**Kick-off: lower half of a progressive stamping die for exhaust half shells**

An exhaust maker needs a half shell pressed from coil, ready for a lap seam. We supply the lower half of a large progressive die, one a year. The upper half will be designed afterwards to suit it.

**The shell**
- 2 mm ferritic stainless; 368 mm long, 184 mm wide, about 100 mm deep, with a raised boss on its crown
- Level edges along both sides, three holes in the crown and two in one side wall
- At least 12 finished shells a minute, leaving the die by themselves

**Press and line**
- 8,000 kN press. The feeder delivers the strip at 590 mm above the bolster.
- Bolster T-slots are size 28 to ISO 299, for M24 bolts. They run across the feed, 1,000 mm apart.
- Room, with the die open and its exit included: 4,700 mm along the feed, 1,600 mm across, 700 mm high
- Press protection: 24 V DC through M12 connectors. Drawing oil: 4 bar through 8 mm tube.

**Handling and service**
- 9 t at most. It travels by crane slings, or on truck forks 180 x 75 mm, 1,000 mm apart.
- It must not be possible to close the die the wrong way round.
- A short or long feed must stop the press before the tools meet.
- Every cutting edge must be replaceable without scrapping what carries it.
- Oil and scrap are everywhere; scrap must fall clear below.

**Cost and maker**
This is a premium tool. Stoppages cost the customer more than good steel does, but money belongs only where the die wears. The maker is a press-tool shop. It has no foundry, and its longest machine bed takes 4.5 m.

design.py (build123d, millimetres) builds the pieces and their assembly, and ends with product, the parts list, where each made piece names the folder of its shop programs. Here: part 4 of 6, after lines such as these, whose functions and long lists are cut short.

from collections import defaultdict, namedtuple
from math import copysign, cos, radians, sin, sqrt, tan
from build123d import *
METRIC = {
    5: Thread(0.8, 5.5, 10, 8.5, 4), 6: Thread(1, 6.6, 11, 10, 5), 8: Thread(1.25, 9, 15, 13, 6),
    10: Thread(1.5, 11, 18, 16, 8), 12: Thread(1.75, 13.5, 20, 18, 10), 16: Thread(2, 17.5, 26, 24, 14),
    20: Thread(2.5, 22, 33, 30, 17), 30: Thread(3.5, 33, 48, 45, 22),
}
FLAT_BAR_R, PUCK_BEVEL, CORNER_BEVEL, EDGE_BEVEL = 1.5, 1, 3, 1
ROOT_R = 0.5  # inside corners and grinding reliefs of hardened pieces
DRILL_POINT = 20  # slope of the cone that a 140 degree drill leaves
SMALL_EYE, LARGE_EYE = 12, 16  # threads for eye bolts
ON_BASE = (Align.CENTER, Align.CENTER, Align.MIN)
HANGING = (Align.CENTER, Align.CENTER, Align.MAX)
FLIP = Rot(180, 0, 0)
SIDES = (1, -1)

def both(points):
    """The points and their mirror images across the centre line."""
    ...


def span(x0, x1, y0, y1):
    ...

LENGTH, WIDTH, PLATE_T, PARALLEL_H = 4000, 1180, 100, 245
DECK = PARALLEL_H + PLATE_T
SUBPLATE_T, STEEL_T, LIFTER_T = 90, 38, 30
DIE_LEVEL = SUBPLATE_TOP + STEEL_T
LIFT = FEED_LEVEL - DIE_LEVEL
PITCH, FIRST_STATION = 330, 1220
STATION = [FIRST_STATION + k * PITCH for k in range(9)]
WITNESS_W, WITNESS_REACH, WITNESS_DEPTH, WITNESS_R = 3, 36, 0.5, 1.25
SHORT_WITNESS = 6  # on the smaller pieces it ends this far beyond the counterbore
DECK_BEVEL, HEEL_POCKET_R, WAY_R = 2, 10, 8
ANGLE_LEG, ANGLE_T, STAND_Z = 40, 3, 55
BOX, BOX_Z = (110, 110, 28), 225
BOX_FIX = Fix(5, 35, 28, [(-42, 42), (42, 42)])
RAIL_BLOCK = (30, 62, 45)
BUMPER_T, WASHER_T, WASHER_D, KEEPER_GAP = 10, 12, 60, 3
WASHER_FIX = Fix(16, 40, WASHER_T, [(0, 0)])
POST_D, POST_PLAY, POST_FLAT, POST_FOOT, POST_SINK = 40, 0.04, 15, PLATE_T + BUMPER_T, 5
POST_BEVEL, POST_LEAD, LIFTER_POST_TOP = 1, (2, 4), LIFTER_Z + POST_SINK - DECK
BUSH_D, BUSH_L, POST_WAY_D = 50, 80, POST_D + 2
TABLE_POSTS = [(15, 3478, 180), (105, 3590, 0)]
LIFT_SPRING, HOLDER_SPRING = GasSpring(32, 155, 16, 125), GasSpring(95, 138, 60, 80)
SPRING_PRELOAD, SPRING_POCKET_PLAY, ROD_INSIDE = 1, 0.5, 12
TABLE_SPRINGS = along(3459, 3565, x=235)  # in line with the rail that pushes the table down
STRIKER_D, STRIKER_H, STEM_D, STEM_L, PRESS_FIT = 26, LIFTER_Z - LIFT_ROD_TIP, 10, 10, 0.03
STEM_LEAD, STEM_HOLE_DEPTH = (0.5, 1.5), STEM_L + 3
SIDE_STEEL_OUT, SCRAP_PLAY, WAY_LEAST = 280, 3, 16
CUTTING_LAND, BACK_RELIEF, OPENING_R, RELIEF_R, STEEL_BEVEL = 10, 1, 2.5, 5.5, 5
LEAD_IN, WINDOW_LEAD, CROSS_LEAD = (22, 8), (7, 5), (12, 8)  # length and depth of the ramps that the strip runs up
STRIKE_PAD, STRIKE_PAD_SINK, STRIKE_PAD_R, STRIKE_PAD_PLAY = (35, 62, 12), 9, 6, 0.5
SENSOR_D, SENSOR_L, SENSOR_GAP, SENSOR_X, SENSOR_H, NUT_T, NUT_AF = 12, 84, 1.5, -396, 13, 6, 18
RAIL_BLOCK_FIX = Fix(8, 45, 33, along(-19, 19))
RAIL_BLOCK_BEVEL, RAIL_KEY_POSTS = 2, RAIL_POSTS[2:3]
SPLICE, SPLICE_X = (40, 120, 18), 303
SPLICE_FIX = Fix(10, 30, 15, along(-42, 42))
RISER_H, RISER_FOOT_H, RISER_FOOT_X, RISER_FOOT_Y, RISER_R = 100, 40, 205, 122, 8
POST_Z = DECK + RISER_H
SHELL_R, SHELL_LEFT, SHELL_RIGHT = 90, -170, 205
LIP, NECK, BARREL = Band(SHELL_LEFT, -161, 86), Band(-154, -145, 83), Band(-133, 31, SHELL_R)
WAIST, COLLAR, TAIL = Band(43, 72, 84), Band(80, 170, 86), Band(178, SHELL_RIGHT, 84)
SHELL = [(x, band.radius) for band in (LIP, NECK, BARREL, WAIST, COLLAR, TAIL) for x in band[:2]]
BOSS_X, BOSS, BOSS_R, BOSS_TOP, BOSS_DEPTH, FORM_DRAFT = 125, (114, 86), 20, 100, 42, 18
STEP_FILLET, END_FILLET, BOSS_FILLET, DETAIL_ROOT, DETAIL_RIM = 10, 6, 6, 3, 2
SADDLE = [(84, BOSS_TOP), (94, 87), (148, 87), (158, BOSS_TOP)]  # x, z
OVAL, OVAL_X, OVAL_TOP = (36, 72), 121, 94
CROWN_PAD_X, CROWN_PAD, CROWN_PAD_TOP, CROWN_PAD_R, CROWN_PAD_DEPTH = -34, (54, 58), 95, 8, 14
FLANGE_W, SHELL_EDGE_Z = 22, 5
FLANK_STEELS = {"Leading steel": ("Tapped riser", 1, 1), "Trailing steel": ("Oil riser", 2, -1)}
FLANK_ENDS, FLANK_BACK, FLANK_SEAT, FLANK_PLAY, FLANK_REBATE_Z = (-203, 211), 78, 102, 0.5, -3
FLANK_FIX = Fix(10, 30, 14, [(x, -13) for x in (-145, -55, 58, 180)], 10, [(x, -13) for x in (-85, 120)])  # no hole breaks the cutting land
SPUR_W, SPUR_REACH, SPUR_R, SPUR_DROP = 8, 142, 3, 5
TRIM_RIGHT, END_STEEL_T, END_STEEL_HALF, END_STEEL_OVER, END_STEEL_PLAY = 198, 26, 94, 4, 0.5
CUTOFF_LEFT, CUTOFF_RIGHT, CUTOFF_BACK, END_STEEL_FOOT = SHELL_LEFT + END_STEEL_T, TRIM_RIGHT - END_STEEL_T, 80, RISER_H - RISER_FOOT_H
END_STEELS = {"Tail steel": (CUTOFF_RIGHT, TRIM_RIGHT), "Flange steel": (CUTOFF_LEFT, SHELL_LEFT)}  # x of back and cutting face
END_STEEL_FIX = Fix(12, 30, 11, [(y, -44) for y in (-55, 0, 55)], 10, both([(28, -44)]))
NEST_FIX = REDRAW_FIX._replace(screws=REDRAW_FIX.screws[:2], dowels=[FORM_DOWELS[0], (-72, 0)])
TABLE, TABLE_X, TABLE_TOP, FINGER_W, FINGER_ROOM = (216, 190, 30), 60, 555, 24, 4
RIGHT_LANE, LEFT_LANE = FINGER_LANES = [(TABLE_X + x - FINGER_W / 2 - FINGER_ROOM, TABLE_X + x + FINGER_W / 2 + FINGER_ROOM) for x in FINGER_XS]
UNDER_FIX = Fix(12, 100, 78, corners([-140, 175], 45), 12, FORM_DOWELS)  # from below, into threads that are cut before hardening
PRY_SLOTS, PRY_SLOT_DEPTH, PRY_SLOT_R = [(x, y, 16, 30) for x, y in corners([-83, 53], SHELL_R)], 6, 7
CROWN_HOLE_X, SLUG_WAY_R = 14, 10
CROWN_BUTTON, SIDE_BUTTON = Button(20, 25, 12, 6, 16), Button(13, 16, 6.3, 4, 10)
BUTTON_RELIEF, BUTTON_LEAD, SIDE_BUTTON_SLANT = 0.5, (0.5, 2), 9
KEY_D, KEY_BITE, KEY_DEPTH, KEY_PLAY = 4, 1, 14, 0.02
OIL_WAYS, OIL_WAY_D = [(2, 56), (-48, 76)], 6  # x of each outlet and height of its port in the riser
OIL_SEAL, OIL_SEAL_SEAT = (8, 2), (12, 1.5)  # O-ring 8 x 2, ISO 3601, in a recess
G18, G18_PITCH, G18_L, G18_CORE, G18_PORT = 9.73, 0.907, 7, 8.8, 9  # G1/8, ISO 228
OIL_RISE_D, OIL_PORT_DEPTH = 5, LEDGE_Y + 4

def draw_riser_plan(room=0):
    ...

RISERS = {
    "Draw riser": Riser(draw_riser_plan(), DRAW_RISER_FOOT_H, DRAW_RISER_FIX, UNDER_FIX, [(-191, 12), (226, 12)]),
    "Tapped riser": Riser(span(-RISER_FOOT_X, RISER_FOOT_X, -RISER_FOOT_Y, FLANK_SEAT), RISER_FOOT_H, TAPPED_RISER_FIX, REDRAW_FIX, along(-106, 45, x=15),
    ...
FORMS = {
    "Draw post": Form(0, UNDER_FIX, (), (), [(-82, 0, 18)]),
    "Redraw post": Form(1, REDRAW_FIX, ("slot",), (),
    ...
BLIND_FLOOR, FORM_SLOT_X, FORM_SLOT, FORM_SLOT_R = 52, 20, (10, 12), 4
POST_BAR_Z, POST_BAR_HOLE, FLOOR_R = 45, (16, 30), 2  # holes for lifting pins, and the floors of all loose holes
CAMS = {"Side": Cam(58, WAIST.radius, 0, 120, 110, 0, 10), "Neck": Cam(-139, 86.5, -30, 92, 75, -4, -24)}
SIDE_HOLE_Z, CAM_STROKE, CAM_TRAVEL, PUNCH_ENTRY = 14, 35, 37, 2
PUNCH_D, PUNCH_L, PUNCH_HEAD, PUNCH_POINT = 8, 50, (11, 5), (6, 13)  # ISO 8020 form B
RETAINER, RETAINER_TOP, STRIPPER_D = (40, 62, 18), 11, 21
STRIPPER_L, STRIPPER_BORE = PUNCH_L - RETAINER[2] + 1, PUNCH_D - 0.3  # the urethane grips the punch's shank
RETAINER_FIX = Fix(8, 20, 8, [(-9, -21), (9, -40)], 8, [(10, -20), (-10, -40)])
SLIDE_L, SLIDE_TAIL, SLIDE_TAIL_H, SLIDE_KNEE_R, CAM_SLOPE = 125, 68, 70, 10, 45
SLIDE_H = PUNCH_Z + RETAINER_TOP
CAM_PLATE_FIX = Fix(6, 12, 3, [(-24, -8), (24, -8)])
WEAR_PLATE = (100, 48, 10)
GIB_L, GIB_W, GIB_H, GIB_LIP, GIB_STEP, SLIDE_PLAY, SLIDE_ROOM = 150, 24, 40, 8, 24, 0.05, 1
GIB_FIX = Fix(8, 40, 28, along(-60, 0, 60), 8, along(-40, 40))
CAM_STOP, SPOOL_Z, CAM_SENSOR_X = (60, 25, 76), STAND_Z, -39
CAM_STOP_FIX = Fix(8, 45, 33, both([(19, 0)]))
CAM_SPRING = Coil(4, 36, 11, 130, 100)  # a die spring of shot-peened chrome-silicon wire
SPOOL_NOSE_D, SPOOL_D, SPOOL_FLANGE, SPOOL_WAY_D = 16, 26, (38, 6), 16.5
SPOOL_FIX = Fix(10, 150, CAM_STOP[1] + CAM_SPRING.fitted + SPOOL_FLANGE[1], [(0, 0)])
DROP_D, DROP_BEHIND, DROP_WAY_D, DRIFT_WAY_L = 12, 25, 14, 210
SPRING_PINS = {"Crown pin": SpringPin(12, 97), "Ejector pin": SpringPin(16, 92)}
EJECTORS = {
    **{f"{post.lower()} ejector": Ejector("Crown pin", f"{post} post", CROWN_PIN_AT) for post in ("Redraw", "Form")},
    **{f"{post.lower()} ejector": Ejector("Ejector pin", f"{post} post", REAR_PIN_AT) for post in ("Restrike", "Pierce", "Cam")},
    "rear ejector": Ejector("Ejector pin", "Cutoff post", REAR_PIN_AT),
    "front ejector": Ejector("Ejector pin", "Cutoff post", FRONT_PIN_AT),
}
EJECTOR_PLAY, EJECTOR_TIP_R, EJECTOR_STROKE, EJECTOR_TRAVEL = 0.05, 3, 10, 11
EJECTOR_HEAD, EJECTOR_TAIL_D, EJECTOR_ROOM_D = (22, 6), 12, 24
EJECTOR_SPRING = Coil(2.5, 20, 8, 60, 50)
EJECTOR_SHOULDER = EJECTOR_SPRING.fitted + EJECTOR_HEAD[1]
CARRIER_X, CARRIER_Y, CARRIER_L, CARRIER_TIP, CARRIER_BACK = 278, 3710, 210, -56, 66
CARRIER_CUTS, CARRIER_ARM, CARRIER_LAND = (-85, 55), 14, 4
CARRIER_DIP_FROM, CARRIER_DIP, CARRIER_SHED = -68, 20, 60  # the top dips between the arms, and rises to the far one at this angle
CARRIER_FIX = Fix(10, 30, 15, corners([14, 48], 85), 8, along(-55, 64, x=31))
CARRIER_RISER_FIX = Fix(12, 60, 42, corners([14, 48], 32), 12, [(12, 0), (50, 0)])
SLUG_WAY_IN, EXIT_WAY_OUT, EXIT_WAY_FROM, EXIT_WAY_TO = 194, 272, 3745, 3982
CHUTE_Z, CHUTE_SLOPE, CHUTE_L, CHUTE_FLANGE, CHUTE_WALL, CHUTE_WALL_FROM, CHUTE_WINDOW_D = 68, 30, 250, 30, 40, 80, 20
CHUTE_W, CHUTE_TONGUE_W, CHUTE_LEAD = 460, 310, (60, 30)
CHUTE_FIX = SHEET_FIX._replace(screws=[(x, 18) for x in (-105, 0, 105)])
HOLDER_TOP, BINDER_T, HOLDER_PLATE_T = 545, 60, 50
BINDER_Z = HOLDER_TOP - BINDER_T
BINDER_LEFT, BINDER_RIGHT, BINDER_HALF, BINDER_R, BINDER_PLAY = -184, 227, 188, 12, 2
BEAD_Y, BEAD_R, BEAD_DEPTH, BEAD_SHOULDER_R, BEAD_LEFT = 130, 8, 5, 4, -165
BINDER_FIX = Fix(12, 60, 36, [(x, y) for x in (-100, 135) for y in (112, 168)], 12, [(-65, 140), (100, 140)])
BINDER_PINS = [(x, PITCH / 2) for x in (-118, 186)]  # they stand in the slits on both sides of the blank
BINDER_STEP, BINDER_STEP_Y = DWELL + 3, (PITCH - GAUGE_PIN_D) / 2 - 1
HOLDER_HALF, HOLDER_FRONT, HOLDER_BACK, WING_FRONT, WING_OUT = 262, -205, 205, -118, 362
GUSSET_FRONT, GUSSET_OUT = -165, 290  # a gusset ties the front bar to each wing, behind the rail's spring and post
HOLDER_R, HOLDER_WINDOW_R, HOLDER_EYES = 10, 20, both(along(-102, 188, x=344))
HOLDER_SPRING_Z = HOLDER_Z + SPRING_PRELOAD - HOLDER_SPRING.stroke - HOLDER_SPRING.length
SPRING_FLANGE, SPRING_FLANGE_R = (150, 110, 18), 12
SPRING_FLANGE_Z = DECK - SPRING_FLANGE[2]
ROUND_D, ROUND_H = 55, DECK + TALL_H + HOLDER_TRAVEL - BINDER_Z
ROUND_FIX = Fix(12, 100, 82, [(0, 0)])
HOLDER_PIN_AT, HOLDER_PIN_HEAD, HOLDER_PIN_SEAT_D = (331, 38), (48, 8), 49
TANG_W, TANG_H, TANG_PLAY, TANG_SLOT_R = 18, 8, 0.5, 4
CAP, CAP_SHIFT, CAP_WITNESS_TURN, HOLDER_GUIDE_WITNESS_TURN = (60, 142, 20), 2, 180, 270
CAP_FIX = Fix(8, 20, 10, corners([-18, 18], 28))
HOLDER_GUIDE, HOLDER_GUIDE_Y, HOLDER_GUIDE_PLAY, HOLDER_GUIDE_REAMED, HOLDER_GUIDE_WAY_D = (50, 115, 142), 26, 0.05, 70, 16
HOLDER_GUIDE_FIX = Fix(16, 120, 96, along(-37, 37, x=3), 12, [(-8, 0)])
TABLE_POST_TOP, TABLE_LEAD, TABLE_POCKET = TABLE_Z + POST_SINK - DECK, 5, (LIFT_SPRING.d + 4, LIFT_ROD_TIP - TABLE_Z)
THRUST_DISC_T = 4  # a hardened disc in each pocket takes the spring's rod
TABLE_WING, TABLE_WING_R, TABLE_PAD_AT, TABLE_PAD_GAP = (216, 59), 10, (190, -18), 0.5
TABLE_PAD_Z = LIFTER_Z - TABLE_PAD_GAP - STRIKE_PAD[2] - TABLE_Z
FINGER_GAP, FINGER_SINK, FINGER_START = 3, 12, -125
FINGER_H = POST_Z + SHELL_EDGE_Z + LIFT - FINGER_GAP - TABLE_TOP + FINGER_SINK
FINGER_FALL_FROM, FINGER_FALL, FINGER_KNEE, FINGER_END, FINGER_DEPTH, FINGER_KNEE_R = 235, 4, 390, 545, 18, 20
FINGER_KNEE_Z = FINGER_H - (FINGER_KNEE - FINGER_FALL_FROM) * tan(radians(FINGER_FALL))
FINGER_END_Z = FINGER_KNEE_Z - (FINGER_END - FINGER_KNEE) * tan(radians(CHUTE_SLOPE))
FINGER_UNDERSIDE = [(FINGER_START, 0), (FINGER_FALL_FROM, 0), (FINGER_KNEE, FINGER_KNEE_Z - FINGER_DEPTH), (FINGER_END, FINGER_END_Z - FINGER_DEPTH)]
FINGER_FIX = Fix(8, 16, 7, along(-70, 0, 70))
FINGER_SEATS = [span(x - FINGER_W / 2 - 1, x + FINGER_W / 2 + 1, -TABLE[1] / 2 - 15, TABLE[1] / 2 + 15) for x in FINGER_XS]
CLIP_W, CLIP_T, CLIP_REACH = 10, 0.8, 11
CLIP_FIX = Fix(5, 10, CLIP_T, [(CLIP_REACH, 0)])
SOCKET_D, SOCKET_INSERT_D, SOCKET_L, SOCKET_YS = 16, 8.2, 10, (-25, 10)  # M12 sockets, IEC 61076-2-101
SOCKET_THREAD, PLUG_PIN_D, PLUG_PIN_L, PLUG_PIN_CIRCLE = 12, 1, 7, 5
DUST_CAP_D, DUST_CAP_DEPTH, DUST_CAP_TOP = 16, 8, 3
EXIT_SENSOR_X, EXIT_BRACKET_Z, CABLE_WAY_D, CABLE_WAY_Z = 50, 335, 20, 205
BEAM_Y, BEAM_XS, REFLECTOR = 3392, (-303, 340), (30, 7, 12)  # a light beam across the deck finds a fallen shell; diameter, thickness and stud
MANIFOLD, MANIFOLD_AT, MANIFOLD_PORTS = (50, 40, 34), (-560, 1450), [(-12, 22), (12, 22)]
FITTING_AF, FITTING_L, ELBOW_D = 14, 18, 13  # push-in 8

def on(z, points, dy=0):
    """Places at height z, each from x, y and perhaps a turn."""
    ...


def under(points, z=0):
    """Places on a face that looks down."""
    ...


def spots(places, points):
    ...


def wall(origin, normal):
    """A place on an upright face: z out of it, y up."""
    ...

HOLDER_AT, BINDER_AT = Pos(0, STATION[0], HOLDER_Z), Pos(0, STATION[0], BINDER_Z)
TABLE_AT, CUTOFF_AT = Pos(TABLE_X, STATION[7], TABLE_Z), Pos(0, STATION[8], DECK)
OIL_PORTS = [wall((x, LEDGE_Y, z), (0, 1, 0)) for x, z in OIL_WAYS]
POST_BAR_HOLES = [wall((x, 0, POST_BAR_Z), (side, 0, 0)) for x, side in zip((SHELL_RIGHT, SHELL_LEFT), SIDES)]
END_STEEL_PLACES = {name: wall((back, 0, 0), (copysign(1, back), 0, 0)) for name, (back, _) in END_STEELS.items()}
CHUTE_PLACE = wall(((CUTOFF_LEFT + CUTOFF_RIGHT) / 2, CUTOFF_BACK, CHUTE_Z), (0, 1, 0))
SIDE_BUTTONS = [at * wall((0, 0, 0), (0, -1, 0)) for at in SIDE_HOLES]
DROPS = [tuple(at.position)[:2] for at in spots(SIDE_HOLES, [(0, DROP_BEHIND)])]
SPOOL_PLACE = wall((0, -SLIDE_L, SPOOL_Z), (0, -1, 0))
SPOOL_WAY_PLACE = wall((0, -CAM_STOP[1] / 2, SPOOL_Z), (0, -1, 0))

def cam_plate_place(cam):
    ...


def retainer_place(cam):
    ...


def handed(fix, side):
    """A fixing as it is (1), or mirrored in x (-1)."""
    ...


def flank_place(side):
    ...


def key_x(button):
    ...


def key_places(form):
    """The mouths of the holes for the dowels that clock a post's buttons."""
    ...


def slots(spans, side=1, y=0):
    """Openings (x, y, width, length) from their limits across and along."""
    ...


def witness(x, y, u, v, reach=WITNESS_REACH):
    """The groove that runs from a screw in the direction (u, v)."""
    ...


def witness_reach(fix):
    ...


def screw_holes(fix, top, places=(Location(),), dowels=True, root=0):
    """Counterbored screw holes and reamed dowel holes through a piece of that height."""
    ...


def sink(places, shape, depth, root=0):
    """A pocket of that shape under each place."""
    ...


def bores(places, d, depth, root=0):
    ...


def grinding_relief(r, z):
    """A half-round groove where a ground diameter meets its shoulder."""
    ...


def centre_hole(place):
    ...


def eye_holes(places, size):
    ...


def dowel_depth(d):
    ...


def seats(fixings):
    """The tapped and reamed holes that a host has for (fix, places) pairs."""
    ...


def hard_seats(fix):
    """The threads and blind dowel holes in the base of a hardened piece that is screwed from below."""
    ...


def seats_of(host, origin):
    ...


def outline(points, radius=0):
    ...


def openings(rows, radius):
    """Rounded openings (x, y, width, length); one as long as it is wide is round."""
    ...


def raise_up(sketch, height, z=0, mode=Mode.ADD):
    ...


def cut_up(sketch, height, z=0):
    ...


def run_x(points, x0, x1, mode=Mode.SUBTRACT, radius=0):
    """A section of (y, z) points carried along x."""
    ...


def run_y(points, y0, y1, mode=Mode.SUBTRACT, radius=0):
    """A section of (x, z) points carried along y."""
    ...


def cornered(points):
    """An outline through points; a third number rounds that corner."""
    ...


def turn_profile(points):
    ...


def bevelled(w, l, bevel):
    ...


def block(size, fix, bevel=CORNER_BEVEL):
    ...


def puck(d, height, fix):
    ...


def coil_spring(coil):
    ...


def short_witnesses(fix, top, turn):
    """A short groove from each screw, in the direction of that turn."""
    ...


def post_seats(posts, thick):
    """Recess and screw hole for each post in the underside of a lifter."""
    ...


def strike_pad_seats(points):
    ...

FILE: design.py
def make_rail_splice():
    with BuildPart() as p:
        raise_up(bevelled(*SPLICE[:2], CORNER_BEVEL), SPLICE[2])
        bores(on(SPLICE[2], SPLICE_FIX.screws), SPLICE_FIX.size, SPLICE[2])
    return p.part


def make_rail_block():
    return block(RAIL_BLOCK, RAIL_BLOCK_FIX, RAIL_BLOCK_BEVEL)


# ---------------------------------------------------------------- forming stations
def mound(x, size, radius, top, depth, rim, saddle=None):
    """A drafted pad whose top has that size, with a rounded rim."""
    grow = depth * tan(radians(FORM_DRAFT))
    with BuildPart() as p:
        with BuildSketch(Plane.XY.offset(top - depth)):
            with Locations((x, 0)):
                RectangleRounded(size[0] + 2 * grow, size[1] + 2 * grow, radius + grow)
        extrude(amount=depth + bool(saddle), taper=FORM_DRAFT)
        if saddle:
            with BuildSketch(Plane.XZ) as dip:
                add(outline([(x - size[0], top + depth), (x - size[0], top), *saddle, (x + size[0], top), (x + size[0], top + depth)]))
                fillet([v for v in dip.vertices() if abs(v.X - x) < size[0] - 1], STEP_FILLET)
            extrude(amount=size[1], both=True, mode=Mode.SUBTRACT)
        crest = Shell([f for f in p.faces() if f.normal_at().Z > 0.5])
        fillet([e for e in crest.edges() if sum(e in f.edges() for f in crest.faces()) == 1], rim)
    return p.part


def shell_form(details, ends):
    """The inside of the half shell between two planes, about an axis along x. Only a whole form has rounded ends."""
    (left, right), floor = sorted(ends), SADDLE[1][1]
    with BuildPart() as p:
        with BuildSketch() as profile:
            add(outline([(SHELL_LEFT, 0), *SHELL, (SHELL_RIGHT, 0)]))
            fillet([v for v in profile.vertices() if SHELL_LEFT < v.X < SHELL_RIGHT], STEP_FILLET)
            if (left, right) == (SHELL_LEFT, SHELL_RIGHT):
                fillet([v for v in profile.vertices() if v.Y > 1 and not SHELL_LEFT + 1 < v.X < SHELL_RIGHT - 1], END_FILLET)
        revolve(axis=Axis.X, revolution_arc=180)
        add(mound(BOSS_X, BOSS, BOSS_R, BOSS_TOP, BOSS_DEPTH, BOSS_FILLET, SADDLE))
        fillet(p.edges(Select.NEW), STEP_FILLET)
        if "oval" in details:
            add(mound(OVAL_X, OVAL, OVAL[0] / 2 - 2, OVAL_TOP, OVAL_TOP - floor + 1, DETAIL_RIM))
            fillet(p.edges(Select.NEW), DETAIL_ROOT)
        if "pad" in details:
            add(mound(CROWN_PAD_X, CROWN_PAD, CROWN_PAD_R, CROWN_PAD_TOP, CROWN_PAD_DEPTH, DETAIL_RIM))
            fillet(p.edges(Select.NEW), DETAIL_ROOT)
        if left > SHELL_LEFT:
            split(bisect_by=Plane.YZ.offset(left))
        if right < SHELL_RIGHT:
            split(bisect_by=Plane.YZ.offset(right), keep=Keep.BOTTOM)
    return p.part


def pins_in(post):
    """x, y and diameter of a post's spring pins."""
    return [(*row.at, SPRING_PINS[row.kind].d) for row in EJECTORS.values() if row.post == post]


def barrel_witnesses(fix):
    """The witness groove of each screw in a post's barrel, and the height of its floor."""
    return [(witness(x, y, 1, 0, witness_reach(fix) + SHORT_WITNESS), sqrt(SHELL_R ** 2 - y ** 2) - WITNESS_DEPTH) for x, y in fix.screws if x < BARREL.end]


def forming_post(name):
    """Its origin lies on the shell's axis, in its base."""
    form = FORMS[name]
    with BuildPart() as p:
        add(shell_form(form.details, form.ends))
        if "slot" in form.details:
            revolve(openings([(FORM_SLOT_X, SHELL_R, FORM_SLOT[0], 2 * FORM_SLOT[1])], FORM_SLOT_R), Axis.X, mode=Mode.SUBTRACT)
        if "oil" in form.details:
            bores([Pos(x, 0, BOSS_TOP) for x, _ in OIL_WAYS], OIL_WAY_D, BOSS_TOP)
        if "cams" in form.details:
            bores([at * Pos(0, 0, SIDE_BUTTON.length) for at in SIDE_BUTTONS], SIDE_BUTTON.d, 2 * SIDE_BUTTON.length, ROOT_R)
            bores(SIDE_BUTTONS, SIDE_BUTTON.passage, DRIFT_WAY_L)
            bores(under(DROPS), DROP_D, SIDE_HOLE_Z + DROP_D / 2, FLOOR_R)
        for x, y, d in pins_in(name):
            bores(under([(x, y)]), d, BOSS_TOP)
            bores(under([(x, y)]), EJECTOR_ROOM_D, EJECTOR_SHOULDER, ROOT_R)
        bores([at * Pos(0, 0, KEY_D) for at in key_places(form)], KEY_D, KEY_D + KEY_DEPTH)
        if "fingers" not in form.details:
            bores(POST_BAR_HOLES, *POST_BAR_HOLE, FLOOR_R)
        for x, y, top in form.buttons:
            bores([Pos(x, y, BOSS_TOP)], CROWN_BUTTON.d, BOSS_TOP - top + CROWN_BUTTON.length, ROOT_R)
            bores([Pos(x, y, BOSS_TOP)], CROWN_BUTTON.passage, BOSS_TOP)
        for x, y, d in form.blind:
            bores([Pos(x, y, BOSS_TOP)], d, BOSS_TOP - BLIND_FLOOR, FLOOR_R)
        for x, y, d in form.vents:
            bores([Pos(x, y, BOSS_TOP)], d, BOSS_TOP)
        if form.fix is UNDER_FIX:
            hard_seats(UNDER_FIX)
        else:
            screw_holes(form.fix, BOSS_TOP, dowels=False, root=ROOT_R)
            bores(under(form.fix.dowels), form.fix.dowel, dowel_depth(form.fix.dowel), ROOT_R)
            for row, floor in barrel_witnesses(form.fix):
                cut_up(openings([row], WITNESS_R), BOSS_TOP - floor, floor)
    return p.part


def make_draw_post():
    return forming_post("Draw post")


def make_redraw_post():
    return forming_post("Redraw post")


def make_form_post():
    return forming_post("Form post")


def make_restrike_post():
    return forming_post("Restrike post")


def make_pierce_post():
    return forming_post("Pierce post")


def make_cam_post():
    return forming_post("Cam post")


def make_cutoff_post():
    return forming_post("Cutoff post")


def make_cutoff_nest():
    return forming_post("Cutoff nest")


def button_section(button, top=0):
    r, bore, foot, (lead, lead_l) = (button.d + PRESS_FIT) / 2, button.bore / 2, -button.length, BUTTON_LEAD
    wide, cone = bore + BUTTON_RELIEF, -button.land - BUTTON_RELIEF * tan(radians(DRILL_POINT))
    return [(bore, top), (bore, -button.land), (wide, cone), (wide, foot), (r - lead, foot), (r, foot + lead_l), (r, top)]


def make_die_button():
    with BuildPart() as p:
        turn_profile(button_section(CROWN_BUTTON))
    return p.part


def key_groove(button):
    bores([Pos(key_x(button), 0, button.length)], KEY_D + KEY_PLAY, 2 * button.length)


def make_barrel_button():
    """Its face lies flush in the post's barrel."""
    with BuildPart() as p:
        turn_profile(button_section(CROWN_BUTTON, 1))
        with Locations((0, 0, -SHELL_R)):
            Cylinder(SHELL_R, 2 * CROWN_BUTTON.d, rotation=(0, 90, 0), mode=Mode.INTERSECT)
        key_groove(CROWN_BUTTON)
    return p.part


def make_side_button():
    """Its face leans back with the post's flank."""
    reach = SIDE_BUTTON.d
    rise = reach * tan(radians(SIDE_BUTTON_SLANT))
    with BuildPart() as p:
        turn_profile(button_section(SIDE_BUTTON, rise))
        run_x([(-reach, rise), (reach, -rise), (reach, rise)], -reach, reach)
        key_groove(SIDE_BUTTON)
    return p.part


def riser_top(row, x, y):
    """The height of a riser at that place."""
    (x0, y0), _, (x1, y1), _ = row.step or row.foot
    return RISER_H if x0 < x < x1 and y0 < y < y1 else row.foot_h


def riser_screws(row):
    """Its fixing to the shoe, by the height from which the holes are bored."""
    return {top: row.fix._replace(screws=[at for at in row.fix.screws if riser_top(row, *at) == top],
                                  dowels=[at for at in row.fix.dowels if riser_top(row, *at) == top])
            for top in sorted({riser_top(row, *at) for at in row.fix.screws})}


def riser_eyes(row):
    return [Pos(x, y, riser_top(row, x, y)) for x, y in row.eyes]


def pry_slots(row):
    return [slot for slot in PRY_SLOTS if any(y == slot[1] for _, y in row.step)]


def riser(name):
    row = RISERS[name]
    with BuildPart() as p:
        raise_up(outline(row.foot, RISER_R), row.foot_h)
        if row.step:
            raise_up(outline(row.step, RISER_R), RISER_H)
            for slot in pry_slots(row):
                cut_up(openings([slot], PRY_SLOT_R), PRY_SLOT_DEPTH, RISER_H - PRY_SLOT_DEPTH)
        if row.slug_way:
            cut_up(openings([row.slug_way], SLUG_WAY_R), RISER_H)
        for top, fix in riser_screws(row).items():
            screw_holes(fix, top)
        eye_holes(riser_eyes(row), SMALL_EYE)
        if row.post_fix is UNDER_FIX:
            screw_holes(UNDER_FIX, RISER_H, under([(0, 0)], RISER_H))
        else:
            seats([(row.post_fix, [Pos(0, 0, RISER_H)])])
    return p.part


def make_draw_riser():
    return riser("Draw riser")


def make_tapped_riser():
    with BuildPart() as p:
        add(riser("Tapped riser"))
        seats_of("Tapped riser", Pos(0, STATION[1], DECK))
    return p.part


def make_restrike_riser():
    return riser("Restrike riser")


def make_bored_riser():
    return riser("Bored riser")


def make_cam_riser():
    with BuildPart() as p:
        add(riser("Cam riser"))
        bores(under(DROPS), DROP_WAY_D, RISER_H)
    return p.part


def lane_section():
    """The (y, z) corners of a lane in the cut-off riser, whose floor follows the lowered finger."""
    floor = [(y - PITCH, z + TABLE_TOP - FINGER_SINK - LIFT - FINGER_ROOM - DECK) for y, z in FINGER_UNDERSIDE]
    return [*floor, (floor[-1][0], RISER_H + 1), (floor[0][0], RISER_H + 1)]


def make_cutoff_riser():
    with BuildPart() as p:
        add(riser("Cutoff riser"))
        for lane in FINGER_LANES:
            run_x(lane_section(), *lane)
        seats([(NEST_FIX, [Pos(0, 0, RISER_H)])])
        seats_of("Cutoff riser", CUTOFF_AT)
    return p.part


def make_oil_riser():
    with BuildPart() as p:
        add(riser("Oil riser"))
        for (x, z), port in zip(OIL_WAYS, OIL_PORTS):
            bores([port], G18, G18_PORT)
            bores([port], G18_CORE, OIL_PORT_DEPTH)
            bores([Pos(x, 0, RISER_H)], OIL_RISE_D, RISER_H - z)
            bores([Pos(x, 0, RISER_H)], *OIL_SEAL_SEAT)
        seats_of("Oil riser", Pos(0, STATION[2], DECK))
    return p.part


def flank_corners(side):
    """The back, and the cutting edge with its spur; a third number rounds that corner."""
    (left, right), root, half = FLANK_ENDS, BARREL.radius + FLANGE_W, SPUR_W / 2
    edge = [(x, r + FLANGE_W, STEP_FILLET) for x, r in SHELL[1:-1]]
    spur = [(-half, root, SPUR_R), (-half, SPUR_REACH), (half, SPUR_REACH), (half, root, SPUR_R)]
    points = [(left, FLANK_BACK), (left, LIP.radius + FLANGE_W), *(at for at in edge if at[0] < 0), *spur, *(at for at in edge if at[0] > 0),
              (right, TAIL.radius + FLANGE_W), (right, FLANK_BACK)]
    return [(x, side * y, *radius) for x, y, *radius in points]


def flank_rebate(side):
    """The room of the post, which overhangs the steel's back."""
    return outline(span(FLANK_ENDS[0] - 20, FLANK_ENDS[1] + 20, side * (FLANK_BACK - 12), side * (SHELL_R + FLANK_PLAY)))


def spur_room(side):
    """The corners of the room over the spur, where the trimmed scrap goes down."""
    return span(-2 * SPUR_W, 2 * SPUR_W, side * (BARREL.radius + FLANGE_W), side * (SPUR_REACH + SPUR_W))


def flank_steel(name):
    """It has the post's origin."""
    side, top = FLANK_STEELS[name][2], DIE_LEVEL - POST_Z
    with BuildPart() as p:
        raise_up(cornered(flank_corners(side)), END_STEEL_FOOT + top, -END_STEEL_FOOT)
        sink([Pos(0, 0, top)], flank_rebate(side), top - FLANK_REBATE_Z, FLOOR_R)
        sink([Pos(0, 0, top)], outline(spur_room(side)), SPUR_DROP, ROOT_R)
        screw_holes(handed(FLANK_FIX, -side), SHELL_R + FLANGE_W - FLANK_BACK, [flank_place(side)], root=ROOT_R)
    return p.part


def make_leading_steel():
    return flank_steel("Leading steel")


def make_trailing_steel():
    return flank_steel("Trailing steel")


# ---------------------------------------------------------------- side cams
def slide_section(sole=WEAR_PLATE[2]):
    """Seen from the side."""
    knee = SLIDE_TAIL - SLIDE_L
    brow = knee + (SLIDE_H - SLIDE_TAIL_H) / tan(radians(CAM_SLOPE))
    return cornered([(-SLIDE_L, sole), (0, sole), (0, SLIDE_H), (brow, SLIDE_H), (knee, SLIDE_TAIL_H, SLIDE_KNEE_R), (-SLIDE_L, SLIDE_TAIL_H)])


# The tee that runs between the gibs: half width and top of its foot, and of its neck
SLIDE_FOOT = (WEAR_PLATE[1] / 2 - SLIDE_PLAY, GIB_STEP - SLIDE_PLAY)
SLIDE_NECK = (WEAR_PLATE[1] / 2 - GIB_LIP - SLIDE_ROOM, GIB_H + SLIDE_ROOM)


def cam_slide(cam):
    half, (foot, foot_top), (neck, neck_top) = cam.width / 2, SLIDE_FOOT, SLIDE_NECK
    with BuildPart() as p:
        extrude(Plane.YZ * slide_section(), half, both=True)
        for side in SIDES:
            run_y([(side * x, z) for x, z in ((foot, 0), (foot, foot_top), (neck, foot_top), (neck, neck_top), (half, neck_top), (half, 0))], -SLIDE_L, 0)
        seats([(CAM_PLATE_FIX, [cam_plate_place(cam)]), (RETAINER_FIX, [retainer_place(cam)]), (SPOOL_FIX, [SPOOL_PLACE])])
    return p.part


def make_side_cam_slide():
    return cam_slide(CAMS["Side"])


def make_neck_cam_slide():
    return cam_slide(CAMS["Neck"])


def retainer_plan():
    return Pos(0, RETAINER_TOP - RETAINER[1] / 2) * bevelled(*RETAINER[:2], CORNER_BEVEL)


def make_punch_retainer():
    with BuildPart() as p:
        raise_up(retainer_plan(), RETAINER[2])
        bores([FLIP], PUNCH_D, RETAINER[2])
        bores([FLIP], PUNCH_HEAD[0] + 1, PUNCH_HEAD[1])
        screw_holes(RETAINER_FIX, RETAINER[2])
    return p.part


def make_cam_stop():
    with BuildPart() as p:
        add(block(CAM_STOP, CAM_STOP_FIX))
        bores([SPOOL_WAY_PLACE], SPOOL_WAY_D, CAM_STOP[1])
    return p.part


def spool_outside():
    """From the slide outward; the first shoulder ends the travel, beyond the wedge's stroke; the second carries the spring."""
    nose, body, flange, end = SPOOL_NOSE_D / 2, SPOOL_D / 2, SPOOL_FLANGE[0] / 2, SPOOL_FIX.seat
    shoulder, seat = CAM_STOP[1] + CAM_TRAVEL, end - SPOOL_FLANGE[1]
    return [(nose, 0), (nose, shoulder), (body, shoulder), (body, seat), (flange, seat), (flange, end)]


def make_spring_spool():
    with BuildPart() as p:
        turn_profile([(0, 0), *spool_outside(), (0, SPOOL_FIX.seat)])
        screw_holes(SPOOL_FIX, SPOOL_FIX.seat)
    return p.part


def make_cam_spring():
    return coil_spring(CAM_SPRING)


# ---------------------------------------------------------------- cut-off
def ejector_ends(name):
    """Shank and tail, each from its free end to the head; the tail guides the spring and ends the travel."""
    r, head, tail = (SPRING_PINS[name].d - EJECTOR_PLAY) / 2, EJECTOR_HEAD[0] / 2, EJECTOR_TAIL_D / 2
    tip, seat, foot = SPRING_PINS[name].tip - EJECTOR_SHOULDER, -EJECTOR_HEAD[1], EJECTOR_TRAVEL - EJECTOR_SHOULDER
    return ([(0, tip), (r, tip, EJECTOR_TIP_R), (r, 0), (head, 0)],
            [(0, foot), (tail - PUCK_BEVEL, foot), (tail, foot + PUCK_BEVEL), (tail, seat, 2 * ROOT_R), (head, seat)])


def spring_pin(name):
    """Its origin is the shoulder that stops the rise."""
    shank, tail = ejector_ends(name)
    with BuildPart() as p:
        turn_profile(tail + shank[::-1])
        grinding_relief(shank[1][0], ROOT_R)
    return p.part


def make_ejector_pin():
    return spring_pin("Ejector pin")


def make_crown_pin():
    return spring_pin("Crown pin")


def end_steel(name):
    """A slice of the shell's form on a foot. It has the post's origin."""
    x0, x1 = sorted(END_STEELS[name])
    with BuildPart() as p:
        add(shell_form((), (x0, x1)))
        raise_up(outline(span(x0, x1, -END_STEEL_HALF, END_STEEL_HALF)), END_STEEL_FOOT, -END_STEEL_FOOT)
        roots = p.edges().filter_by_position(Axis.Z, -0.1, 0.1).filter_by_position(Axis.X, x0 + 0.1, x1 - 0.1)
        fillet(roots.filter_by_position(Axis.Y, -SHELL_R, SHELL_R), DETAIL_ROOT)
        screw_holes(END_STEEL_FIX, END_STEEL_T, [END_STEEL_PLACES[name]], root=ROOT_R)
    return p.part


def make_flange_steel():
    return end_steel("Flange steel")


def make_tail_steel():
    return end_steel("Tail steel")


def make_ejector_spring():
    return coil_spring(EJECTOR_SPRING)


def carrier_corners(side, back=0):
    """A body with two arms toward the strip, each corner with its radius. A riser's arms stand back from the cutting edges."""
    (near, far), end, throat, r = CARRIER_CUTS, CARRIER_L / 2, EXIT_WAY_OUT - CARRIER_X, WAY_R - 1
    points = [(CARRIER_BACK, -end, STEEL_BEVEL), (CARRIER_BACK, end, STEEL_BEVEL), (throat, end, STEEL_BEVEL),
              (throat, far - back, r), (CARRIER_TIP, far - back, OPENING_R), (CARRIER_TIP, far - CARRIER_ARM, OPENING_R), (throat, far - CARRIER_ARM, r),
              (throat, near - back, r), (CARRIER_TIP, near - back, OPENING_R), (CARRIER_TIP, -end, OPENING_R)]
    return [(side * x, y, radius) for x, y, radius in points]

def carrier_dip():
    """Its (y, z) corners, with their radii."""
    floor, run = STEEL_T - CARRIER_DIP, CARRIER_DIP / tan(radians(CARRIER_SHED))
    land = CARRIER_CUTS[1] - CARRIER_LAND
    return [(CARRIER_DIP_FROM, floor, OPENING_R), (land - run, floor, OPENING_R), (land + run, STEEL_T + CARRIER_DIP), (CARRIER_DIP_FROM, STEEL_T + CARRIER_DIP)]


def carrier_steel(side):
    with BuildPart() as p:
        raise_up(cornered(carrier_corners(side)), STEEL_T)
        extrude(Plane.YZ * cornered(carrier_dip()), CARRIER_BACK, both=True, mode=Mode.SUBTRACT)
        screw_holes(handed(CARRIER_FIX, side), STEEL_T, root=ROOT_R)
    return p.part


def make_carrier_steel():
    return carrier_steel(1)


def make_left_carrier_steel():
    return carrier_steel(-1)


def carrier_riser(side):
    with BuildPart() as p:
        raise_up(cornered(carrier_corners(side, SCRAP_PLAY)), SUBPLATE_T)
        screw_holes(handed(CARRIER_RISER_FIX, side), SUBPLATE_T)
        seats([(handed(CARRIER_FIX, side), [Pos(0, 0, SUBPLATE_T)])])
    return p.part


def make_carrier_riser():
    return carrier_riser(1)


def make_left_carrier_riser():
    return carrier_riser(-1)


# The underside of the chute's floor, with y down the slope, and the window and the fingers' slots in it
CHUTE_FLOOR = Rot(CHUTE_SLOPE - 90, 0, 180)
CHUTE_WINDOW = (EXIT_SENSOR_X - CHUTE_PLACE.position.X, (LENGTH + SENSOR_H - STATION[8] - CUTOFF_BACK) / cos(radians(CHUTE_SLOPE)))
CHUTE_SLOT_END = (FINGER_END + FINGER_ROOM - PITCH - CUTOFF_BACK) / cos(radians(CHUTE_SLOPE))
CHUTE_SLOTS = slots([(x0 - CHUTE_PLACE.position.X, x1 - CHUTE_PLACE.position.X, -CHUTE_FLANGE, CHUTE_SLOT_END) for x0, x1 in FINGER_LANES])


def make_exit_chute():
    """Its origin lies on the riser, where the undersides of flange and floor meet."""
    t, half, slope = ANGLE_T, CHUTE_W / 2, radians(CHUTE_SLOPE)
    end = (-CHUTE_L * sin(slope), CHUTE_L * cos(slope))
    side_view = [(CHUTE_FLANGE, 0), (0, 0, 2 * t), end, (end[0] + t * cos(slope), end[1] + t * sin(slope)),
                 (t * tan(radians(45) - slope / 2), t, t), (CHUTE_FLANGE, t)]
    right = [(half, 0, 2 * t), (half, CHUTE_WALL), (half - t, CHUTE_WALL), (half - t, t, t)]
    trough = cornered(right + [(-x, *rest) for x, *rest in reversed(right)])
    lead = outline([(CHUTE_WALL_FROM, CHUTE_WALL - CHUTE_LEAD[1]), (CHUTE_WALL_FROM + CHUTE_LEAD[0], CHUTE_WALL), (CHUTE_WALL_FROM, CHUTE_WALL)])
    with BuildPart() as p:
        extrude(Plane.YZ * cornered(side_view), CHUTE_TONGUE_W / 2, both=True)
        extrude(CHUTE_FLOOR * (Plane.XZ.offset(-CHUTE_WALL_FROM) * trough), CHUTE_L - CHUTE_WALL_FROM, dir=CHUTE_FLOOR.y_axis.direction)
        extrude(CHUTE_FLOOR * (Plane.YZ * lead), half, both=True, mode=Mode.SUBTRACT)  # the walls rise gently
        extrude(CHUTE_FLOOR * openings(CHUTE_SLOTS, FINGER_ROOM), CHUTE_FLANGE, both=True, mode=Mode.SUBTRACT)
        bores(spots([CHUTE_FLOOR * Pos(0, 0, t)], [CHUTE_WINDOW]), CHUTE_WINDOW_D, t)
        screw_holes(CHUTE_FIX, t)
    return p.part


# ---------------------------------------------------------------- blank holder
def binder_fix(side):
    """The fixing of the rear (1) or front (-1) binder, seen from below."""
    return BINDER_FIX._replace(screws=[(x, -side * y) for x, y in BINDER_FIX.screws], dowels=[(x, -side * y) for x, y in BINDER_FIX.dowels])


def binder_plan(side):
    return outline(span(BINDER_LEFT, BINDER_RIGHT, side * (SHELL_R + BINDER_PLAY), side * BINDER_HALF), BINDER_R)


def binder_step(side):
    return outline(span(BINDER_LEFT - 20, BINDER_RIGHT + 20, side * BINDER_STEP_Y, side * (BINDER_HALF + 5)))


def binder(step):
    """The shell is open at both ends, so the blank is held along its two long sides only."""
    bead_z = BINDER_T - BEAD_DEPTH + BEAD_R
    with BuildPart() as p:
        raise_up(binder_plan(1), BINDER_T)
        with BuildSketch(Plane.XZ.offset(-BEAD_Y)):
            with Locations((BINDER_RIGHT, bead_z)):
                SlotCenterToCenter(2 * (BINDER_RIGHT - BEAD_LEFT), 2 * BEAD_R)
            split(bisect_by=Plane.ZX.offset(bead_z), keep=Keep.TOP)
        revolve(axis=Axis((0, BEAD_Y, bead_z), (1, 0, 0)), mode=Mode.SUBTRACT)  # groove of the draw bead
        fillet(p.edges(Select.NEW).group_by(Axis.Z)[-1], BEAD_SHOULDER_R)
        if step:
            sink([Pos(0, 0, BINDER_T)], binder_step(1), step, ROOT_R)
        bores(on(BINDER_T - step, BINDER_PINS), STEM_D, STEM_HOLE_DEPTH, ROOT_R)
        hard_seats(binder_fix(1))
    return p.part


def make_rear_binder():
    return binder(0)


def make_front_binder():
    with BuildPart() as p:
        mirror(binder(BINDER_STEP), Plane.XZ)
    return p.part


def holder_corners():
    gusset = [(HOLDER_HALF, GUSSET_FRONT), (GUSSET_OUT, GUSSET_FRONT), (GUSSET_OUT + WING_FRONT - GUSSET_FRONT, WING_FRONT)]
    right = [(HOLDER_HALF, HOLDER_FRONT), *gusset, (WING_OUT, WING_FRONT), (WING_OUT, HOLDER_BACK)]
    return right + [(-x, y) for x, y in reversed(right)]


HOLDER_WINDOW = draw_riser_plan(BINDER_PLAY)


def make_holder_plate():
    with BuildPart() as p:
        raise_up(outline(holder_corners(), HOLDER_R), HOLDER_PLATE_T)
        cut_up(outline(HOLDER_WINDOW, HOLDER_WINDOW_R), HOLDER_PLATE_T)
        bores(on(HOLDER_PLATE_T, both([HOLDER_PIN_AT])), POST_D, HOLDER_PLATE_T)
        bores(on(HOLDER_PLATE_T, both([HOLDER_PIN_AT])), HOLDER_PIN_SEAT_D, HOLDER_PIN_HEAD[1])
        for side in SIDES:
            screw_holes(binder_fix(side), HOLDER_PLATE_T, under([(0, 0)], HOLDER_PLATE_T))
        eye_holes(on(HOLDER_PLATE_T, HOLDER_EYES), SMALL_EYE)
        seats_of("Holder plate", HOLDER_AT)
    return p.part


HOLDER_PIN_L = BINDER_Z - PARALLEL_H + BUMPER_T


def make_holder_pin():
    r, head, neck, (lead, lead_l) = (POST_D - POST_PLAY) / 2, HOLDER_PIN_HEAD[0] / 2, HOLDER_PIN_L - HOLDER_PIN_HEAD[1], POST_LEAD
    top = HOLDER_PIN_L + TANG_H
    with BuildPart() as p:
        turn_profile([(0, 0), (r - lead, 0), (r, lead_l), (r, neck), (head, neck), (head, top), (0, top)])
        grinding_relief(r, neck - ROOT_R)
        sink([wall((0, side * head, 0), (0, side, 0)) for side in SIDES], outline(span(-head, head, HOLDER_PIN_L, top + r)), head - TANG_W / 2, ROOT_R)
        centre_hole(Pos(0, 0, top))
        seats([(WASHER_FIX, [FLIP])])
    return p.part


def cap_plan():
    return Pos(0, CAP_SHIFT) * bevelled(*CAP[:2], CORNER_BEVEL)


def tang_slot():
    return openings([(0, 0, HOLDER_PIN_SEAT_D + TANG_SLOT_R, TANG_W + 2 * TANG_PLAY)], TANG_SLOT_R)


def make_pin_cap():
    with BuildPart() as p:
        raise_up(cap_plan(), CAP[2])
        cut_up(tang_slot(), TANG_H + TANG_PLAY)
        screw_holes(CAP_FIX, CAP[2])
        short_witnesses(CAP_FIX, CAP[2], CAP_WITNESS_TURN)
    return p.part


def make_stop_washer():
    return puck(WASHER_D, WASHER_T, WASHER_FIX)


def make_bumper():
    with BuildPart() as p:
        turn_profile(span(POST_D / 2, WASHER_D / 2 - 1, 0, BUMPER_T))
    return p.part


def make_round_balancer():
    return puck(ROUND_D, ROUND_H, ROUND_FIX)


def make_holder_guide():
    fix, top = HOLDER_GUIDE_FIX, HOLDER_GUIDE[2]
    with BuildPart() as p:
        raise_up(bevelled(*HOLDER_GUIDE[:2], CORNER_BEVEL), top)
        screw_holes(fix, top, root=ROOT_R)
        short_witnesses(fix, top, HOLDER_GUIDE_WITNESS_TURN)
        bores(on(top, fix.dowels), HOLDER_GUIDE_WAY_D, top - HOLDER_GUIDE_REAMED, ROOT_R)
    return p.part


# ---------------------------------------------------------------- part lifter
def on_table(points):
    return [(x - TABLE_X, y - STATION[7]) for x, y, *_ in points]


def table_plan():
    x, y, (out, far) = TABLE[0] / 2, TABLE[1] / 2, TABLE_WING
    return cornered([(-x, -y), (out, -y), (out, far), (x, far, TABLE_WING_R), (x, y), (-x, y)])


def table_pad_seat():
    return openings(strike_pad_seats([TABLE_PAD_AT]), STRIKE_PAD_R + STRIKE_PAD_PLAY)


def make_lifter_table():
    t = TABLE[2]
    with BuildPart() as p:
        raise_up(table_plan(), t)
        chamfer(p.edges().group_by(Axis.Z)[-1].sort_by(Axis.Y)[0], TABLE_LEAD)
        for seat in FINGER_SEATS:
            cut_up(outline(seat), FINGER_SINK, t - FINGER_SINK)
        cut_up(table_pad_seat(), t, TABLE_PAD_Z)
        post_seats(on_table(TABLE_POSTS), t)
        bores(under(on_table(TABLE_SPRINGS)), *TABLE_POCKET)
        bores(under(on_table(TABLE_SPRINGS), TABLE_POCKET[1]), STRIKER_D, THRUST_DISC_T)
        seats_of("Lifter table", TABLE_AT)
    return p.part


def make_thrust_disc():
    r, (lead, lead_l) = (STRIKER_D + PRESS_FIT) / 2, STEM_LEAD
    with BuildPart() as p:
        turn_profile([(0, -THRUST_DISC_T), (r - lead, -THRUST_DISC_T), (r, lead_l - THRUST_DISC_T), (r, 0), (0, 0)])
    return p.part


def finger_corners():
    """Seen from the side; a third number rounds that corner."""
    start, *bends, end = FINGER_UNDERSIDE
    return [start, *((y, z, FINGER_KNEE_R) for y, z in bends), end, (FINGER_END, FINGER_END_Z, FINGER_ROOM), (FINGER_KNEE, FINGER_KNEE_Z, FINGER_KNEE_R),
            (FINGER_FALL_FROM, FINGER_H), (FINGER_START + LEAD_IN[0], FINGER_H), (FINGER_START, FINGER_H - LEAD_IN[1])]


def make_lifter_finger():
    """Its origin lies on the table's middle line."""
    with BuildPart() as p:
        extrude(Plane.YZ * cornered(finger_corners()), FINGER_W / 2, both=True)
        screw_holes(FINGER_FIX, FINGER_H)
    return p.part


# ---------------------------------------------------------------- bought parts
def make_screw(size, length):
    thread = METRIC[size]
    r, head = size / 2, thread.head / 2
    with BuildPart() as p:
        turn_profile([(0, -length), (r - 0.6, -length), (r, 0.6 - length), (r, 0), (head, 0), (head, 0.9 * size), (head - 0.09 * size, size), (0, size)])
        with BuildSketch(Plane.XY.offset(size)):
            RegularPolygon(thread.key / 2, 6, major_radius=False)
        extrude(amount=-0.55 * size, mode=Mode.SUBTRACT)
    return p.part


def make_dowel(d, length):
    with BuildPart() as p:
        Cylinder(d / 2, length, align=ON_BASE)
        chamfer(p.edges().filter_by(GeomType.CIRCLE), d / 10)
    return p.part


def make_bush():
    with BuildPart() as p:
        turn_profile(span(POST_D / 2, BUSH_D / 2, -BUSH_L, 0))
        chamfer(p.edges().filter_by(GeomType.CIRCLE), 1)
    return p.part


def make_wear_plate(size, fix):
    """Bronze, with rows of graphite plugs."""
    w, l, t = size
    plugs = [at.position for at in GridLocations(15, 15, int(w / 15), int(l / 15)).local_locations]
    plugs = [(v.X, v.Y) for v in plugs if all((v - Vector(*s)).length > METRIC[fix.size].bore / 2 + 5 for s in fix.screws)]
    with BuildPart() as p:
        add(block(size, fix, 2))
        bores(on(t, plugs), 8, 0.3)
    return p.part


def make_cam_gib():
    half = GIB_W / 2
    with BuildPart() as p:
        run_y([(-half, 0), (half, 0), (half, GIB_H), (-half - GIB_LIP, GIB_H), (-half - GIB_LIP, GIB_STEP), (-half, GIB_STEP)], -GIB_L / 2, GIB_L / 2, Mode.ADD)
        screw_holes(GIB_FIX, GIB_H)
    return p.part


def make_side_punch():
    r, head, point, blend = PUNCH_D / 2, PUNCH_HEAD[0] / 2, PUNCH_POINT[0] / 2, PUNCH_L - PUNCH_POINT[1]
    with BuildPart() as p:
        turn_profile([(0, 0), (head, 0), (head, PUNCH_HEAD[1]), (r, PUNCH_HEAD[1]), (r, blend - 5), (point, blend), (point, PUNCH_L), (0, PUNCH_L)])
    return p.part


def make_stripper():
    with BuildPart() as p:
        turn_profile(span(STRIPPER_BORE / 2, STRIPPER_D / 2, 0, STRIPPER_L))
    return p.part


def make_spring_body(spring, fix):
    r, top = spring.d / 2, spring.length
    with BuildPart() as p:
        turn_profile([(0, 0), (r - 1, 0), (r, 1), (r, top - 14), (r - 1.5, top - 13), (r - 1.5, top - 11), (r, top - 10), (r, top - 2), (r - 2, top), (0, top)])
        if spring is HOLDER_SPRING:
            flange = SPRING_FLANGE_Z - HOLDER_SPRING_Z
            raise_up(openings([(0, 0, *SPRING_FLANGE[:2])], SPRING_FLANGE_R), SPRING_FLANGE[2], flange)
            screw_holes(fix, SPRING_FLANGE[2], [Pos(0, 0, flange)])
            bores([FLIP], G18, G18_PORT)
        else:
            bores(spots([FLIP], fix.screws), fix.size, fix.length - fix.seat + 2)
        bores([Pos(0, 0, top)], spring.rod + 0.1, spring.stroke + ROD_INSIDE + 1)
    return p.part


def make_spring_rod(spring):
    with BuildPart() as p:
        Cylinder(spring.rod / 2, spring.stroke + ROD_INSIDE, align=HANGING)
        chamfer(p.edges().sort_by(Axis.Z)[-1], 1)
    return p.part


def make_sensor():
    with BuildPart() as p:
        Cylinder(SENSOR_D / 2, SENSOR_L, align=ON_BASE)
        chamfer(p.edges().filter_by(GeomType.CIRCLE), 0.6)
    return p.part


def make_sensor_nut():
    with BuildPart() as p:
        with BuildSketch():
            RegularPolygon(NUT_AF / 2, 6, major_radius=False)
            Circle(SENSOR_D / 2, mode=Mode.SUBTRACT)
        extrude(amount=NUT_T)
    return p.part


def make_reflector():
    d, t, stud_l = REFLECTOR
    with BuildPart() as p:
        turn_profile([(0, -stud_l), (SENSOR_D / 2, -stud_l), (SENSOR_D / 2, 0), (d / 2, 0), (d / 2, t), (0, t)])
    return p.part


# Mouths of the M12 connectors: two sockets for sensors on each side, and a five-pin M12 male below for the press's cable
BOX_SOCKETS = [wall((side * (BOX[0] / 2 + SOCKET_L), y, BOX[2] / 2), (side, 0, 0)) for y in SOCKET_YS for side in SIDES]
BOX_PLUG = wall((0, -BOX[1] / 2 - SOCKET_L, BOX[2] / 2), (0, -1, 0))
MANIFOLD_INLET = wall((0, -MANIFOLD[1] / 2 - FITTING_L, MANIFOLD[2] / 2), (0, -1, 0))
MANIFOLD_OUTLETS = [wall((x, MANIFOLD[1] / 2 + FITTING_L, z), (0, 1, 0)) for x, z in MANIFOLD_PORTS]


def make_junction_box():
    w, h, t = BOX
    with BuildPart() as p:
        with BuildSketch():
            RectangleRounded(w, h, 6)
        extrude(amount=t)
        screw_holes(BOX_FIX, t)
        with Locations(*BOX_SOCKETS):
            Cylinder(SOCKET_D / 2, SOCKET_L, align=HANGING)
        bores(BOX_SOCKETS, SOCKET_THREAD, SOCKET_L)
        with Locations(*BOX_SOCKETS):
            Cylinder(SOCKET_INSERT_D / 2, SOCKET_L, align=HANGING)
        with Locations(BOX_PLUG):
            Cylinder(SOCKET_THREAD / 2, SOCKET_L, align=HANGING)
        bores([BOX_PLUG], SOCKET_INSERT_D, SOCKET_L)
        with Locations(BOX_PLUG * Pos(0, 0, -SOCKET_L)):
            Cylinder(PLUG_PIN_D / 2, PLUG_PIN_L, align=ON_BASE)
            with PolarLocations(PLUG_PIN_CIRCLE / 2, 4, 45):
                Cylinder(PLUG_PIN_D / 2, PLUG_PIN_L, align=ON_BASE)
    return p.part


def make_dust_cap():
    """It keeps oil out of the box's connector while the die is out of the press."""
    with BuildPart() as p:
        with Locations((0, 0, DUST_CAP_TOP)):
            Cylinder(DUST_CAP_D / 2, DUST_CAP_DEPTH + DUST_CAP_TOP, align=HANGING)
        chamfer(p.edges().sort_by(Axis.Z)[-1], PUCK_BEVEL)
        Cylinder(SOCKET_THREAD / 2, DUST_CAP_DEPTH, align=HANGING, mode=Mode.SUBTRACT)
    return p.part


def make_clip(d):
    r = d / 2
    with BuildPart() as p:
        with BuildSketch(Plane.XZ):
            Rectangle(CLIP_REACH + CLIP_W / 2, CLIP_T, align=(Align.MIN, Align.MIN))
            with Locations((0, r + CLIP_T)):
                Circle(r + CLIP_T)
                Circle(r, mode=Mode.SUBTRACT)
        extrude(amount=CLIP_W / 2, both=True)
        screw_holes(CLIP_FIX, CLIP_T)
    return p.part
